We want to add a toy wheelbarrow to the garden range, for children of about two and a half to six who want to help with real sand, leaves and stones. Parents keep telling us that the cheap ones fold up or go brittle after a summer. Ours will live outdoors in rain, sun and grit, get hit with spades, and roll on lawns and paving. Plan on 60,000 a year. It should cost us no more than about €14 packed at the factory door. Parents will put it together at home with ordinary hand tools.

It should hold at least 8 litres struck level and be rated for 25 kg, with nothing permanently bent at one and a half times that. With 15 kg in it, lifting the handles to push off shouldn't take more than 65 N for both hands together. Parked, the handles should sit 300 to 400 mm off the ground. It has to stand by itself while it's being filled. When the child tips it over the front, dry sand must run out without scooping.

Keep it under 3.5 kg empty, and inside 900 x 400 mm on the floor so it fits the shop display. Rainwater must drain out. No cut edges within reach, please, and no finger traps: any gap beside a moving part has to be under 5 mm or at least 12 mm.

---

Positions are measured rearward from the axle and up from the ground.

**What the loads ask for**

1. The rated load is 250 N on the tray floor, with no lasting bend at 375 N. The hard cases are lifting, when the frame hangs between axle and hands, and tipping, when nearly everything rests on the wheel.
2. Level-full sand is about 15 kg, so that is the everyday lift. The 25 kg covers stones and heaped loads.

**Where the load sits between wheel and hands**

3. The floor's centre is 206 mm behind the axle and the grips' middle 652 mm. With the hands at the front of the grips, 621 mm back, 15 kg needs 147 x 206 / 621 = 49 N. The barrow's own weight adds about 10 N, so the total is 59 N.
4. Moving the tray 50 mm forward would cut the sand's share to 37 N. But the front lip would then meet the ground at 72° of tip, with the front wall falling at only 38°, barely steeper than dry sand's own slope of about 35°. As placed, the barrow tips 83° and the wall falls at 49°.
5. The feet touch 314 mm behind the axle and 171 mm apart, so the load's centre lies inside the triangle of wheel and feet.

**A tray that also ties the frame**

6. The tray is 0.8 mm DC01 steel. A plain polypropylene tray of equal bending stiffness would need about 4.3 mm of wall, since its modulus is some 160 times lower. That occupies a large press for a long cooling time, and ribs to thin it would catch sand. Steel also takes spade blows better.
7. Sheet of 1.2 mm would add 0.8 kg to a tray of 1.6 kg (0.25 m² x 0.8 mm x 7.85) and take the barrow to 3.8 kg, over the limit.
8. The tray is 538 x 348 mm at the rim, with a floor of 287 x 242 mm. It is 110 mm deep in front and 60 mm behind. The space over the floor holds 5.6 litres, the front wedge 2.0, and the sides and rear 1.7: a little over 9 litres.
9. Two beads, 44 mm wide and 6 mm deep, stiffen the floor and carry load toward the front screws and the rear wall. They are also its low points, so each has a 3 mm drain hole.
10. The rim's edge is curled under through 295°, 4 mm across. This shuts in the cut edge and stiffens the rim.

**One tube from axle to grip**

11. Each side is a single 16 x 1.5 mm S235 tube that forms fork, tray support, leg and handle. Separate legs and handles would add 120,000 tubes a year to cut, drill and coat, and a joint at the knee, where the bending is high.
12. The worst handle section is at the rear screw hole. With the hands at the tubes' ends, 25 kg puts 38 N on each tube, 315 mm from that hole: 12 Nm. The drilled section has a modulus of 111 mm³, so the stress is 108 MPa, or 162 MPa at one and a half times the load. The barrow's own weight adds about 12 MPa. S235 yields at 235 MPa. At the front screw holes, 120 mm behind the axle, even the whole 375 N on the wheel gives 188 N x 120 mm = 23 Nm a tube, or about 203 MPa, and own weight at most 15 MPa more.
13. The front screws pass vertically through the beads, 100 mm apart. The rear screws pass through the 40° rear wall, 192 mm apart. Two screws per tube, far apart and not parallel, stop it swivelling, and the tray becomes the frame's cross member.
14. At the axle each tube is pressed flat into a 3 mm eye. The bolt can clamp it without crushing a round section, and no welded tab is needed.

**A wheel that stays free when the nut is tight**

15. The M8 bolt is threaded along its whole length, so a plastic hub running on it would be filed away. A 12 x 1.8 mm sleeve covers the thread and is clamped between two washers. At 10 Nm the bolt pulls about 10 / (0.2 x 0.008) = 6.3 kN. On the sleeve's 58 mm² that is 108 MPa.
16. The sleeve is 65.8 mm long and the hub 64.5 mm, which leaves 1.3 mm of end play with the nut tightened to 10 Nm. The bore has 0.25 mm of play on its straight middle 14 mm. Ball bearings would cost more and dislike sand; rolling at the rated load, this journal sees about 1 MPa.
17. The wheel is 150 mm across. A soft tyre wraps an outer band on a polypropylene disc, so its sides hold it on when the child leans the barrow.
18. The eyes are centred 36 mm each side of the middle. The tyre clears the round fork tubes by 16 mm, and the wheel's ribs clear the eyes by 13.5 mm with the wheel centred.

**Making 60,000 a year**

- **Tray:** blanked, drawn, restruck with its beads, trimmed, pierced, coined round at the drain holes' edges, curled, then powder coated. This asks for sloping walls, large corners (60 mm at the rim) and a floor radius of 10 mm.
- **Tubes:** bent, flattened, pierced, drilled in a jig, rounded at the front tips and the drain holes' outer edges, and powder coated. All seven bends share one 35 mm radius, so one bending die serves. Each foot has a 4 mm drain hole, turned 30° inward so that the ground doesn't shut it. Each fork has one too, on its outer side just above the closed eye, where water that seeps in at a front screw would gather.
- **Wheel disc:** injection moulded in light-stabilised polypropylene between two plain halves. It needs draft, and ribs thinner than the 3 mm web.
- **Tyre and grips:** injection moulded in 85 Shore A TPE, soft enough to strip off their cores.
- **Sleeve:** sawn from tube, tumbled and zinc plated.
- **Bought:** M8 x 90 bolt, four M6 x 30 screws, washers and nylon-insert nuts, all zinc plated. About 2 mm of thread shows beyond each nut.

**Putting it together**

1. The factory stretches the tyre onto the disc and pushes the grips onto the coated tubes.
2. The parent slides the sleeve into the hub.
3. Washer, left eye, washer, wheel, washer, right eye and washer go onto the bolt, and the nut is started.
4. The tray is laid on the tubes. Four screws go in from inside through 18 mm washers, with washers and nuts below. Slots at the front screws take up bending errors.
5. Everything is tightened with the barrow standing level, and the wheel is spun to check it. Two 13 mm spanners, a 10 mm one and a cross-head screwdriver are enough, so ordinary tools do.

**Check against the brief**

- **8 litres:** met, a little over 9 when struck along the rim.
- **25 kg, nothing bent at 1.5 times:** met in the tubes; missed in small spots of the tray. I estimate that up to 260 mm² of sheet, at the washers' edges and the beads' rear ends, passes DC01's lowest yield of 140 MPa and may bed in. That, and the plastic wheel at this load, are to be tested. The tray needs stronger 0.8 mm sheet, its grade to be worked out from the stress at those spots; it will draw less easily, so a trial must show that the tray's corners don't tear.
- **65 N lift:** 59 N as modelled, at the worst hand position, with the load centred on the floor. The crossbar and saddles can bring it to about 62 N (0.5 kg under the rear rim, 430 mm back, adds 4.9 x 430 / 621 = 3.4 N), so the lift has to be measured with them on.
- **Handles at 300 to 400 mm:** met; the grips' tops are at 341 mm.
- **Stands while filled:** met for a load spread over the floor; missed for one heaped along its side, outside the feet, where a few kilograms tip the barrow. Leaning on the rim is another matter: about 25 N on the rear rim, and less on the side, tips the empty barrow. The feet need a bent crossbar that stands wider for the heap and further back for the rear rim, but clear of the child's steps; its size has to be worked out, and it adds weight. No crossbar inside 400 mm can stop a lean on the side from tipping a barrow with one wheel. That hazard stays open: we must ask you whether the barrow should have two, and need your answer before release.
- **Dry sand runs out:** met on slope, 49° at full tip, but the lip then rests on the ground, and the heap in front of it can hold some sand back until the child draws the barrow away. That and damp sand are to be tested.
- **Under 3.5 kg:** met as modelled, 3.0 kg; the crossbar and saddles together must add less than 0.5 kg.
- **900 x 400 mm:** met as modelled, 790 x 348 mm; the crossbar must stay inside the 400 mm too.
- **Drainage:** holes empty the tray, the feet and the forks, all but a drop above each closed eye; clogging by wet sand is to be tested.
- **Rain, sun, spades and lawns:** not shown. Powder doesn't reach far into the tubes, so their insides need rust protection, and the TPE needs a light-stabilised grade. Weathering, spade blows and pushing 25 kg over soft lawn on the 24 mm tyre have to be tried.
- **No cut edges:** met only while the grips stay on, since the tube ends under them have just a 0.3 mm chamfer. The rim is curled and the grips are closed. The tubes' flattened front tips are rounded to 1.4 mm on both sides, since a 0.3 mm chamfer under the powder coat would still be a cut edge. The drain holes' edges are rounded before coating wherever a finger can touch them.
- **Finger gaps:** met. With the end play pushed to one side, the ribs' inner ends pass the eye at 12.85 mm; ribs 1 mm higher there would pass at 11.85 mm and miss by 0.15 mm. Everything else beside the wheel is over 12 mm or under 5 mm.
- **€14:** not costed. The single tubes, the lack of welding, the dry bearing and home assembly serve it.

Other trade-offs:

- The hub's bore opens to 0.7 mm of play at its ends, because it needs draft, so the wheel can lean about 0.8 mm at its rim.
- The grips hold by stretch alone, and their pull-off force is to be tested. If a child can pull them off, they must be glued on.
- The front lip is the tipping stop, so its coating will wear there and bare steel would rust. The stronger sheet must therefore be zinc-coated too, and the wear tested.
- I estimate that a tube bears about 3 kN between a screw's washers. The intended 3.5 Nm gives about 3.5 / (0.2 x 0.006) = 2.9 kN, just below that, so a heavy hand on the spanner can dent it. Curved saddles must spread the squeeze on the tube, and be tested with an ordinary spanner.

The model that follows doesn't have the crossbar, the saddles, the stronger sheet, the rust protection inside the tubes or the light-stabilised TPE yet. Its release waits for all five, and for your answer on a second wheel: without the crossbar and saddles a child could be hurt, without the stronger sheet the barrow misses your brief, and without the other two it may not last outdoors. All of it still has to be costed against your €14.

design.py (build123d, millimetres) builds the pieces and their assembly, and ends with product, the parts list, where each made piece names the folder of its shop programs. Its other words: bodies: what moves as one, the first standing still; joins: how the copies of a body hold; joints: a tree, each at 0 in the pose drawn; rolls: how it runs on the floor; rocks: how it rocks; order: each copy with the way it comes from, and how far; show: about six seconds of the product at work; along: threaded on before the wire is fixed; carries: the load of its use; yearly: how many are made in a year; spec: the ratings, loads, sizes and flows of such a product.

FILE: design.py
"""Child's wheelbarrow: a drawn steel tray on two bent tubes, with one moulded wheel."""
from math import asin, atan2, copysign, cos, degrees, pi, radians, sin, tan

from build123d import *


# Wheel; its axle stands over the origin
WHEEL_D, TYRE_W, CROWN, SHOULDER_R = 150, 24, 1.5, 4
DISC_D, DISC_W, DISC_WALL, DISC_RIM, DRAFT = 117, 20, 3, 2.5, 1.2
TYRE_WALL, TYRE_STRETCH = 2.8, 1.6  # the tyre is a shell that wraps the disc's outer band, which is this much larger
STAYS, STAY_T = 16, 1.6  # between rim and band, they back the tyre's sides
HUB_D, EDGE_R = 17.5, 1
WEB_RING_D, WEB_RING_R = 100, 1.2
RIBS, RIB_T, RIB_HIGH, RIB_LOW, RIB_ROOT_R = 8, 1.6, 21, 6, 0.8  # at the hub they stay a finger's 12 mm from the fork
AXLE_Z, BAND_D, BAND_W = WHEEL_D / 2, WHEEL_D - 2 * TYRE_WALL + TYRE_STRETCH, TYRE_W - 2 * TYRE_WALL

# Axle
FORK_Y = 36
SLEEVE_D, SLEEVE_WALL, END_PLAY = 12, 1.8, 1.3  # the sleeve is clamped, and the hub runs, between two washers inside the fork
HUB_PLAY, JOURNAL_L, BORE_DRAFT = 0.25, 14, 0.5  # the bore is moulded to size, straight in the middle and with draft toward its ends

# Tray; heights are those of its underside, but for the rim's top
SHEET = 0.8
RIM_L, RIM_W, RIM_R = 538, 348, 60
RIM_X, RIM_Z, RIM_TILT = 162, 295, 5.3
LIP, LIP_R = 9, 4
CURL_R, CURL_ANGLE = 2, 295  # the edge is curled under until its cut face is shut in against the lip
FLOOR_FRONT, FLOOR_REAR, FLOOR_W, FLOOR_Z = 62, 349, 242, 210
FLOOR_CORNER_R, FLOOR_R = 18, 10
BEAD_W, BEAD_H, BEAD_ANGLE, BEAD_R = 44, 6, 30, 4  # two beads in the floor carry the load to the front screws and the rear wall
BEAD_L, BEAD_AHEAD, BEAD_TOE = 272, 52, 7  # each begins ahead of its screw and turns toward the middle
BEAD_DRAIN, SLOT_L = 3, 9  # each has a drain hole, and a slot for its screw that takes up the tube's bending errors

# Frame tube, from the axle to the grip
TUBE_D, BEND_R, SPLAY = 16, 35, 10.5  # one radius for all bends
TUBE_WALL, TUBE_CHAMFER = 1.5, 0.3  # the wall bears the screws' squeeze, and twice the rated load beside their holes
EYE_L, EYE_END, EYE_HOLE, EYE_BLEND = 28, 13, 8.5, 1.2 * TUBE_D
EYE_SLIT, EYE_TIP_R = 0.1, 1.4  # where the walls close at the flattened eye, and the rounding of its tip
FORK_DRAIN, FORK_DRAIN_LOW, FORK_DRAIN_UP = 4, 5, 4  # on the fork's lower half, just above the eye; drain holes' edges are rounded before coating, which isn't drawn
FORK_L, FORK_ANGLE, ARCH_ANGLE = 108, 65, 26
LEG_X, LEG_ANGLE = 348, 53  # the two limbs meet in one bend at the foot
FOOT_DRAIN, FOOT_DRAIN_ANGLE = 4, 30  # at the bottom of the foot, turned inward so that the ground doesn't shut it
HANDLE_X, HANDLE_Z, HANDLE_ANGLE = 594, 325, 24.7  # the knee is two bends, with a straight for its screw
END_L, END_ANGLE = 88, 4

# Grip
GRIP_D, GRIP_L, GRIP_CAP, GRIP_EDGE_R, GRIP_DOME = 19.6, 63, 2.5, 1.5, 0.6
GRIP_BORE, GRIP_LEAD = TUBE_D - 0.7, 0.8
RINGS, RING_PITCH, RING_H, RING_R = 3, 15, 0.2, 1  # inside; they bite on the tube
RIDGES, RIDGE_PITCH, RIDGE_W, RIDGE_R, RIDGE_DROP = 4, 14.5, 5, 10, 1.6

# Standard parts
AXLE_D, AXLE_L, AXLE_AF, AXLE_HEAD_H = 8, 90, 13, 5.3  # ISO 4017 M8, tightened to 10 Nm on the sleeve
SCREW_D, SCREW_L, SCREW_HEAD_D, SCREW_HEAD_H, SCREW_HOLE = 6, 30, 12, 4.6, 6.6  # ISO 7045 M6, tightened to 3.5 Nm
WASHER_T = 1.6
AXLE_WASHER, NUT_WASHER, TRAY_WASHER = (8.4, 16), (6.4, 12), (6.4, 18)  # ISO 7089 M8, ISO 7089 M6, ISO 7093 M6: bore and outside
AXLE_NUT, FRAME_NUT = (AXLE_D, AXLE_AF, 6.8, 9.5), (SCREW_D, 10, 5.2, 8)  # ISO 7040: thread, flats, hexagon's and whole height

TUBE_R, EYE_T = TUBE_D / 2, 2 * TUBE_WALL
EYE_W = pi * (TUBE_D - TUBE_WALL) / 2 + TUBE_WALL
SLEEVE_L, EYE_FACE = 2 * (FORK_Y - WASHER_T) - EYE_T, FORK_Y + EYE_T / 2
HUB_L = SLEEVE_L - END_PLAY
RIM = Pos(RIM_X, 0, RIM_Z) * Rot(0, RIM_TILT, 0)
TO_TRAY = RIM.inverse()


def slope(angle):
    """The direction that rises rearward at this angle."""
    return Vector(cos(radians(angle)), 0, sin(radians(angle)))


def meet(a, angle_a, b, angle_b):
    """Where two slopes cross in the side view."""
    return a + slope(angle_a) * ((b - a).cross(slope(angle_b)).Y / slope(angle_a).cross(slope(angle_b)).Y)


WALL_FOOT = Vector(FLOOR_REAR, 0, FLOOR_Z)
WALL_RISE = (RIM * Pos(RIM_L / 2 - LIP, 0, -SHEET)).position - WALL_FOOT
WALL_ANGLE = degrees(atan2(WALL_RISE.Z, WALL_RISE.X))
SIDE_ANGLE = degrees(atan2(RIM_Z - FLOOR_Z, (RIM_W - FLOOR_W) / 2 - LIP))


def tube_corners(side):
    """Corners of a tube's centre line; side is -1 for the left tube and 1 for the right. Behind the fork it lies in one splayed plane."""
    axle, handle = Vector(0, 0, AXLE_Z), Vector(HANDLE_X, 0, HANDLE_Z)
    tip, fork = axle - slope(FORK_ANGLE) * EYE_END, axle + slope(FORK_ANGLE) * FORK_L
    seat_z, wall_seat = FLOOR_Z - BEAD_H - TUBE_R, WALL_FOOT + slope(WALL_ANGLE - 90) * TUBE_R
    # The foot's bend just touches the ground
    foot = Vector(LEG_X, 0, TUBE_R + BEND_R - BEND_R / tan(radians(45 - LEG_ANGLE / 2)))
    hip = Vector(LEG_X - (seat_z - foot.Z) / tan(radians(LEG_ANGLE)) * cos(radians(SPLAY)), 0, seat_z)
    corners = [tip, fork, meet(fork, ARCH_ANGLE, hip, 0), hip, foot, meet(foot, 90, wall_seat, WALL_ANGLE),
               meet(wall_seat, WALL_ANGLE, handle, HANDLE_ANGLE), handle, handle + slope(END_ANGLE) * END_L * cos(radians(SPLAY))]
    return [Vector(p.X, side * (FORK_Y + max(p.X - fork.X, 0) * tan(radians(SPLAY))), p.Z) for p in corners]


def bend_angle(a, b, c):
    return (b - a).get_angle(c - b)


def setback(a, b, c):
    """How far from the corner b its bend begins."""
    return BEND_R * tan(radians(bend_angle(a, b, c) / 2))


def screw_seats(side):
    """Planes on the tube's axis, z into the tray, midway along the straights under the floor and at the rear wall."""
    p, seats = tube_corners(side), []
    for i, angle in ((2, 0), (5, WALL_ANGLE)):
        way = (p[i + 1] - p[i]).normalized()
        middle = (p[i] + p[i + 1] + way * (setback(*p[i - 1:i + 2]) - setback(*p[i:i + 3]))) / 2
        seats.append(Plane(middle, x_dir=way, z_dir=slope(angle + 90)))
    return seats


def foot_drain(side):
    """A plane on the tube's axis at the bottom of the foot, z out through the drain hole."""
    foot = tube_corners(side)[4]
    ahead = Vector(-cos(radians(SPLAY)), -side * sin(radians(SPLAY)))
    lowest = Vector(foot.X, foot.Y, TUBE_R) + ahead * BEND_R
    return Plane(lowest, x_dir=ahead, z_dir=Vector(0, 0, -1).rotate(Axis((0, 0, 0), ahead), side * FOOT_DRAIN_ANGLE))


def bead_middle(seat):
    """The middle of a bead on the floor's underside, x along it."""
    x, y, _ = seat.origin
    return TO_TRAY * Pos(x, y, FLOOR_Z) * Rot(0, 0, -copysign(BEAD_TOE, y)) * Pos(BEAD_L / 2 - BEAD_AHEAD)


SEATS = [seat for side in (-1, 1) for seat in screw_seats(side)]
BEADS = [bead_middle(seat) for seat in SEATS[::2]]
TRAY_SLOTS, TRAY_HOLES = ([TO_TRAY * seat.offset(TUBE_R).location for seat in SEATS[i::2]] for i in (0, 1))
TRAY_DRAINS = [bead * Pos((BEAD_L - BEAD_W) / 2, 0, -BEAD_H) for bead in BEADS]


def on_axle(y, facing):
    return Pos(0, y, AXLE_Z) * Rot(-90 * facing, 0, 0)


def grip_place(side):
    *_, bend, end = tube_corners(side)
    way = (end - bend).normalized()
    return Plane(end - way * (GRIP_L - GRIP_CAP), x_dir=way, z_dir=way.cross(Vector(0, 0, 1).cross(way))).location


def bowl(t, top):
    """The solid that the tray's underside (t = 0) or its inside (t = SHEET) encloses, with the flat of the lip, up to top."""
    end, side = t * tan(radians(WALL_ANGLE / 2)), t * tan(radians(SIDE_ANGLE / 2))
    floor, mouth = Plane(TO_TRAY * Pos((FLOOR_FRONT + FLOOR_REAR) / 2, 0, FLOOR_Z + t)), Plane.XY.offset(t - SHEET)
    up = Axis(floor.origin, floor.z_dir)
    with BuildPart() as form:
        with BuildSketch(floor):
            RectangleRounded(FLOOR_REAR - FLOOR_FRONT - 2 * end, FLOOR_W - 2 * side, FLOOR_CORNER_R - side)
        with BuildSketch(mouth):
            RectangleRounded(RIM_L - 2 * (LIP + end), RIM_W - 2 * (LIP + side), RIM_R - LIP - side)
        loft(ruled=True)
        fillet(form.faces().sort_by(up)[0].edges(), FLOOR_R - t)
        for bead in BEADS:
            for drop in (0, BEAD_H):
                inset = t * tan(radians(BEAD_ANGLE / 2)) + drop / tan(radians(BEAD_ANGLE))
                with BuildSketch(Plane(bead).offset(t - drop)):
                    SlotOverall(BEAD_L - 2 * inset, BEAD_W - 2 * inset)
            loft(ruled=True)
        fillet([e for w in form.faces().filter_by(floor).sort_by(up)[len(BEADS)].inner_wires() for e in w.edges()], BEAD_R + t)
        fillet(form.faces().sort_by(up)[:len(BEADS)].edges(), BEAD_R - t)
        with BuildSketch(mouth):
            RectangleRounded(RIM_L - 2 * CURL_R, RIM_W - 2 * CURL_R, RIM_R - CURL_R)
        extrude(amount=top - mouth.origin.Z)
        fillet(form.faces().filter_by(Plane.XY).sort_by(Axis.Z)[0].inner_wires()[0].edges(), LIP_R + t)
    return form.part


def make_tray(turned=CURL_ANGLE):
    """The rim's top lies on z = 0. An edge that is turned less than the whole curl runs on as a straight skirt."""
    underside, inside, mid_r = bowl(0, 0), bowl(SHEET, LIP), CURL_R - SHEET / 2
    with BuildPart() as tray:
        add(underside)
        add(inside, mode=Mode.SUBTRACT)
        with BuildSketch(Plane.XZ):
            with BuildLine():
                curl = CenterArc((RIM_L / 2 - CURL_R, -CURL_R), mid_r, 90, -turned)
                if turned < CURL_ANGLE:
                    PolarLine(curl @ 1, mid_r * radians(CURL_ANGLE - turned), direction=curl % 1)
            trace(line_width=SHEET)
        sweep(path=underside.faces().sort_by(Axis.Z)[-1].outer_wire())
        for places, d in ((TRAY_HOLES, SCREW_HOLE), (TRAY_DRAINS, BEAD_DRAIN)):
            with Locations(*places):
                Cylinder(d / 2, 4 * SHEET, mode=Mode.SUBTRACT)
        with BuildSketch(*TRAY_SLOTS):
            SlotOverall(SLOT_L, SCREW_HOLE)
        extrude(amount=2 * SHEET, both=True, mode=Mode.SUBTRACT)
    return tray.part


def make_tube(side):
    tip, fork, *rest = tube_corners(side)
    eye = Plane(tip, x_dir=slope(FORK_ANGLE - 90), z_dir=slope(FORK_ANGLE))
    flat, round_again = eye.offset(EYE_L), eye.offset(EYE_L + EYE_BLEND)
    with BuildPart() as tube:
        with BuildLine() as centre:
            FilletPolyline(round_again.origin, fork, *rest, radius=BEND_R)
        with BuildSketch(round_again):
            Circle(TUBE_R)
            Circle(TUBE_R - TUBE_WALL, mode=Mode.SUBTRACT)
        sweep(path=centre.wire())
        chamfer(tube.faces().filter_by(GeomType.PLANE).sort_by(Axis.X)[-1].outer_wire().edges(), TUBE_CHAMFER)
        with BuildSketch(eye):
            SlotOverall(EYE_W, EYE_T)
        extrude(amount=EYE_L)
        fillet(tube.faces(Select.LAST).sort_by(Axis(tip, eye.z_dir))[0].edges(), EYE_TIP_R)
        for wall, mode in ((0, Mode.ADD), (TUBE_WALL - EYE_SLIT / 2, Mode.SUBTRACT)):
            with BuildSketch(flat):
                SlotOverall(EYE_W - 2 * wall, EYE_T - 2 * wall)
            with BuildSketch(round_again):
                Circle(TUBE_R - wall)
            loft(mode=mode)
        with Locations(on_axle(tip.Y, side)):
            Cylinder(EYE_HOLE / 2, 2 * EYE_T, mode=Mode.SUBTRACT)
        with Locations(eye.location * Pos(FORK_DRAIN_LOW, 0, EYE_L + FORK_DRAIN_UP) * Rot(-90 * side, 0, 0)):
            Cylinder(FORK_DRAIN / 2, TUBE_D, align=(Align.CENTER, Align.CENTER, Align.MIN), mode=Mode.SUBTRACT)
        with Locations(foot_drain(side)):
            Cylinder(FOOT_DRAIN / 2, TUBE_D, align=(Align.CENTER, Align.CENTER, Align.MIN), mode=Mode.SUBTRACT)
        with Locations(*screw_seats(side)):
            Cylinder(SCREW_HOLE / 2, TUBE_D + 2, mode=Mode.SUBTRACT)
    return tube.part


def make_left_tube():
    return make_tube(-1)


def make_right_tube():
    return make_tube(1)


def make_grip():
    """Along x from its mouth; the finger ridges point down."""
    with BuildPart() as grip:
        with BuildSketch() as section:
            with BuildLine():
                side = Polyline((GRIP_L, 0), (0, 0), (0, GRIP_D / 2), (GRIP_L - GRIP_DOME, GRIP_D / 2))
                TangentArc(side @ 0, side @ 1, tangent=(0, 1))
            make_face()
            fillet(section.vertices().group_by(Axis.Y)[-1].sort_by(Axis.X)[-1], GRIP_EDGE_R)
        revolve(axis=Axis.X)
        for i in range(RIDGES):
            with BuildSketch(Plane.XY.offset(-RIDGE_DROP)):
                with Locations((GRIP_L - GRIP_CAP - RIDGE_W / 2 - i * RIDGE_PITCH, RIDGE_R - RIDGE_W / 2)):
                    Circle(RIDGE_W / 2)
            revolve(axis=Axis((0, 0, -RIDGE_DROP), (1, 0, 0)))
        with BuildSketch(Plane.YZ):
            Circle(GRIP_BORE / 2)
        extrude(amount=GRIP_L - GRIP_CAP, mode=Mode.SUBTRACT)
        chamfer(grip.faces().sort_by(Axis.X)[0].inner_wires()[0].edges(), GRIP_LEAD)
        with BuildSketch():
            with Locations((GRIP_L / 2, GRIP_BORE / 2 - RING_H + RING_R)):
                with GridLocations(RING_PITCH, 0, RINGS, 1):
                    Circle(RING_R)
        revolve(axis=Axis.X)
    return grip.part


def tread(inset, bore_r):
    """The section of the ring that lies this far under the tyre's outside, about z."""
    r, half = WHEEL_D / 2 - inset, TYRE_W / 2 - inset
    crown = CROWN * (2 * half / TYRE_W) ** 2
    with BuildSketch() as section:
        with BuildLine():
            sides = Polyline((r - crown, half), (bore_r, half), (bore_r, -half), (r - crown, -half))
            ThreePointArc(sides @ 0, (r, 0), sides @ 1)
        make_face()
        fillet(section.vertices().sort_by(Axis.X)[-2:], SHOULDER_R - inset)
    return section.sketch


def make_wheel_disc():
    """About z, the same on both faces: hub, web with its ring, ribs, rim, and the band that carries the tyre."""
    lean, web = tan(radians(DRAFT)), DISC_WALL / 2
    bore_r, hub_r, hub_z = (SLEEVE_D + HUB_PLAY) / 2, HUB_D / 2, HUB_L / 2
    mouth_r = bore_r + (hub_z - JOURNAL_L / 2) * tan(radians(BORE_DRAFT))
    rim_r, rim_z, band_r, band_z = DISC_D / 2 - DISC_RIM, DISC_W / 2, BAND_D / 2 - DISC_WALL, BAND_W / 2
    band = Pos(TYRE_STRETCH / 2, 0) * tread(TYRE_WALL, rim_r)
    with BuildPart() as disc:
        with BuildSketch(Plane.XZ) as section:
            add(band)
            split(bisect_by=Plane.ZX)
            Polygon((rim_r, web), (band_r - band_z * lean, web), (band_r, band_z), (rim_r, band_z), align=None, mode=Mode.SUBTRACT)
            Polygon((bore_r, 0), (DISC_D / 2 + rim_z * lean, 0), (DISC_D / 2, rim_z), (rim_r + rim_z * lean, rim_z), (rim_r, web),
                    (hub_r + hub_z * lean / 2, web), (hub_r, hub_z), (mouth_r, hub_z), (bore_r, JOURNAL_L / 2), align=None)
            fillet([v for v in section.vertices() if round(v.Y, 2) in (web, rim_z)], EDGE_R)
        revolve(axis=Axis.Z)
        with BuildPart(mode=Mode.PRIVATE) as rib:
            with BuildSketch(Plane.XY.offset(web / 2)):
                with Locations(((hub_r + rim_r) / 2, 0)):
                    Rectangle(rim_r - hub_r + DISC_RIM, RIB_T)
            extrude(amount=hub_z - web, taper=DRAFT / 2)
            split(bisect_by=Plane((rim_r, 0, RIB_LOW), z_dir=(RIB_HIGH - RIB_LOW, 0, rim_r - hub_r)), keep=Keep.BOTTOM)
        with PolarLocations(0, RIBS, start_angle=180 / RIBS):
            add(rib)
        fillet(disc.edges(Select.NEW), RIB_ROOT_R)
        with Locations((0, 0, web)):
            Torus(WEB_RING_D / 2, WEB_RING_R)
        with BuildSketch():
            with PolarLocations((DISC_D / 2 + band_r) / 2, STAYS):
                Rectangle(band_r - DISC_D / 2 + DISC_RIM, STAY_T)
        extrude(amount=band_z, taper=DRAFT / 2)
        mirror(about=Plane.XY)
    return disc.part


def make_tyre():
    """About z, as moulded: a shell that is open toward the rim."""
    outside, hollow = (tread(inset, (DISC_D - TYRE_STRETCH) / 2) for inset in (0, TYRE_WALL))
    with BuildPart() as tyre:
        with BuildSketch(Plane.XZ) as section:
            add(outside)
            add(hollow, mode=Mode.SUBTRACT)
            fillet(section.vertices().group_by(Axis.X)[0], EDGE_R)
        revolve(axis=Axis.Z)
    return tyre.part


def make_axle_sleeve():
    with BuildPart() as sleeve:
        Cylinder(SLEEVE_D / 2, SLEEVE_L)
        Hole(SLEEVE_D / 2 - SLEEVE_WALL)
    return sleeve.part


def hexagon(flats, height):
    """A bolt's head or a nut's body on z = 0, with its corners chamfered."""
    with BuildPart() as body:
        Cylinder(flats / 2 / cos(pi / 6), height, align=(Align.CENTER, Align.CENTER, Align.MIN))
        chamfer(body.edges().filter_by(GeomType.CIRCLE), flats / 12)
        with BuildSketch():
            RegularPolygon(flats / 2, 6, major_radius=False)
        extrude(amount=height, mode=Mode.INTERSECT)
    return body.part


def make_axle_bolt():
    head = hexagon(AXLE_AF, AXLE_HEAD_H)
    with BuildPart() as bolt:
        add(head)
        Cylinder(AXLE_D / 2, AXLE_L, align=(Align.CENTER, Align.CENTER, Align.MAX))
    return bolt.part


def make_washer(bore, outside):
    with BuildPart() as washer:
        Cylinder(outside / 2, WASHER_T, align=(Align.CENTER, Align.CENTER, Align.MIN))
        Hole(bore / 2)
    return washer.part


def make_nut(thread, flats, hexagon_h, height):
    body = hexagon(flats, hexagon_h)
    with BuildPart() as nut:
        add(body)
        with Locations((0, 0, hexagon_h)):
            Cone(0.47 * flats, 0.4 * flats, height - hexagon_h, align=(Align.CENTER, Align.CENTER, Align.MIN))
        Hole(thread / 2)
    return nut.part


def make_tray_screw():
    with BuildPart() as screw:
        Cylinder(SCREW_HEAD_D / 2, SCREW_HEAD_H, align=(Align.CENTER, Align.CENTER, Align.MIN))
        fillet(screw.edges().sort_by(Axis.Z)[-1], 0.55 * SCREW_HEAD_H)
        Cylinder(SCREW_D / 2, SCREW_L, align=(Align.CENTER, Align.CENTER, Align.MAX))
        with BuildSketch(Plane.XY.offset(SCREW_HEAD_H)):
            Rectangle(SCREW_D, SCREW_D / 5)
            Rectangle(SCREW_D / 5, SCREW_D)
        extrude(amount=-SCREW_HEAD_H / 2, mode=Mode.SUBTRACT)
    return screw.part


def lock_nut(nut, pitch):
    thread, _, hexagon_h, _ = nut
    return {"bought": f"nylon-insert lock nut ISO 7040 M{thread}", "material": "mild steel", "finish": "zinc steel",
            "threads": [{"male": False, "d": thread, "pitch": pitch, "from": [0, 0, 0], "to": [0, 0, hexagon_h]}]}


if __name__ == "__main__":
    grip, screw, nut = make_grip(), make_tray_screw(), make_nut(*FRAME_NUT)
    axle_washer, nut_washer, tray_washer = (make_washer(*size) for size in (AXLE_WASHER, NUT_WASHER, TRAY_WASHER))
    assembly = Compound(children=[
        RIM * make_tray(),  # Tray-1
        Location() * make_left_tube(),  # Left tube-1
        Location() * make_right_tube(),  # Right tube-1
        *[grip_place(side) * grip for side in (-1, 1)],  # Grip
        on_axle(0, 1) * make_wheel_disc(),  # Wheel disc-1
        on_axle(0, 1) * make_tyre(),  # Tyre-1
        on_axle(0, 1) * make_axle_sleeve(),  # Axle sleeve-1
        *[on_axle(side * y, side) * axle_washer for y in (EYE_FACE, SLEEVE_L / 2) for side in (-1, 1)],  # Axle washer
        on_axle(-EYE_FACE - WASHER_T, -1) * make_axle_bolt(),  # Axle bolt-1
        on_axle(EYE_FACE + WASHER_T, 1) * make_nut(*AXLE_NUT),  # Axle nut-1
        *[seat.offset(TUBE_R + SHEET).location * tray_washer for seat in SEATS],  # Tray washer
        *[seat.offset(TUBE_R + SHEET + WASHER_T).location * screw for seat in SEATS],  # Tray screw
        *[seat.offset(-TUBE_R - WASHER_T).location * nut_washer for seat in SEATS],  # Nut washer
        *[seat.offset(-TUBE_R - WASHER_T).location * Rot(180, 0, 0) * nut for seat in SEATS],  # Tray nut
    ])

RED, YELLOW = "#d00a2c", "#f2c80f"
RATED_LOAD, LOAD_AT = 250, [(FLOOR_FRONT + FLOOR_REAR) / 2, 0, FLOOR_Z + SHEET]  # 25 kg on the tray's floor

NOSE = (RIM * Pos(CURL_R - RIM_L / 2, 0, -CURL_R)).position - Vector(0, 0, AXLE_Z)
TIP_ANGLE = round(degrees(atan2(NOSE.Z, -NOSE.X) + asin((AXLE_Z - CURL_R) / NOSE.length)), 1)  # the front curl meets the ground
product = {
    "name": "Child's steel wheelbarrow",
    "yearly": 60000,

    "pieces": {
        "Tray": {"folder": "tray", "material": "steel DC01", "finish": f"{RED} paint"},
        "Left tube": {"folder": "left_tube", "material": "mild steel S235", "finish": f"{YELLOW} paint"},
        "Right tube": {"folder": "right_tube", "material": "mild steel S235", "finish": f"{YELLOW} paint"},
        "Grip": {"folder": "grip", "material": "TPE", "finish": f"{RED} plastic"},  # grips and tyre are 85 Shore A
        "Wheel disc": {"folder": "wheel_disc", "material": "PP", "finish": f"{YELLOW} plastic"},  # a light-stabilised grade
        "Tyre": {"folder": "tyre", "material": "TPE", "finish": "black rubber"},
        "Axle sleeve": {"folder": "axle_sleeve", "material": "mild steel S235", "finish": "zinc steel"},
        "Axle bolt": {"bought": f"ISO4017 M{AXLE_D}x{AXLE_L}", "finish": "zinc steel"},
        "Axle washer": {"bought": f"ISO7089 M{AXLE_D}", "finish": "zinc steel"},
        "Axle nut": lock_nut(AXLE_NUT, pitch=1.25),
        "Tray screw": {"bought": f"ISO7045 M{SCREW_D}x{SCREW_L}", "finish": "zinc steel"},
        "Tray washer": {"bought": f"large or penny washer ISO7093 M{SCREW_D}, 18 x 1.6, zinc steel", "material": "mild steel", "finish": "zinc steel"},
        "Nut washer": {"bought": f"ISO7089 M{SCREW_D}", "finish": "zinc steel"},
        "Tray nut": lock_nut(FRAME_NUT, pitch=1),
    },
    "bodies": {"frame": ["Tray-1"], "wheel": ["Wheel disc-1", "Tyre-1"]},
    # The tyre is stretched over the disc's band, and the grips are stretched onto the tubes
    "joins": [["Tyre-1", "Wheel disc-1", "press"], ["Grip-1", "Left tube-1", "press"], ["Grip-2", "Right tube-1", "press"]],
    "joints": [{"name": "wheel", "type": "hinge", "on": "frame", "moves": "wheel", "at": [0, 0, AXLE_Z], "axis": [0, 1, 0]}],
    "rolls": {"along": [-1, 0, 0], "wheels": [["wheel", "Tyre-1"]]},
    "rocks": {"axis": [0, -1, 0], "centre": [0, 0, AXLE_Z], "range": [0, TIP_ANGLE]},
    "order": [
        *[{"group": name, "steps": [{"put": [tube]}, {"put": [grip], "from": grip_place(side).x_axis.direction, "travel": GRIP_L + 10}]}
          for name, tube, grip, side in (("left side", "Left tube-1", "Grip-1", -1), ("right side", "Right tube-1", "Grip-2", 1))],
        {"group": "wheel", "steps": [
            {"put": ["Wheel disc-1"]},
            {"put": ["Tyre-1"], "from": [0, -1, 0], "travel": SLEEVE_L},
            {"put": ["Axle sleeve-1"], "from": [0, -1, 0], "travel": SLEEVE_L + 10}]},
        # All that the axle carries is strung on its bolt before the tray ties the tubes together
        {"put": ["Axle bolt-1"]},
        *[{"put": [name], "from": [0, 1, 0], "travel": AXLE_L + 10}
          for name in ("Axle washer-1", "@left side", "Axle washer-3", "@wheel", "Axle washer-4", "@right side", "Axle washer-2", "Axle nut-1")],
        {"put": ["Tray-1"], "from": slope(WALL_ANGLE / 2 + 90), "travel": 150},
        *[{"put": [f"{name}-{i + 1}", f"{name}-{i + 3}"], "from": SEATS[i].z_dir * way, "travel": SCREW_L + 5}
          for name, way in (("Tray washer", 1), ("Tray screw", 1), ("Nut washer", -1), ("Tray nut", -1)) for i in (0, 1)],
    ],
    "show": [
        {"move": {"rock": 12}, "seconds": 0.8},
        {"move": {"roll": 500}, "seconds": 2},
        {"move": {"rock": TIP_ANGLE - 3}, "seconds": 1.4},
        {"move": {"rock": 0}, "seconds": 1.6},
    ],
    "carries": [{"on": ["Tray-1"], "newtons": RATED_LOAD, "at": LOAD_AT}],
    "spec": {"size": [790, RIM_W, 340], "grams": 3000},
}
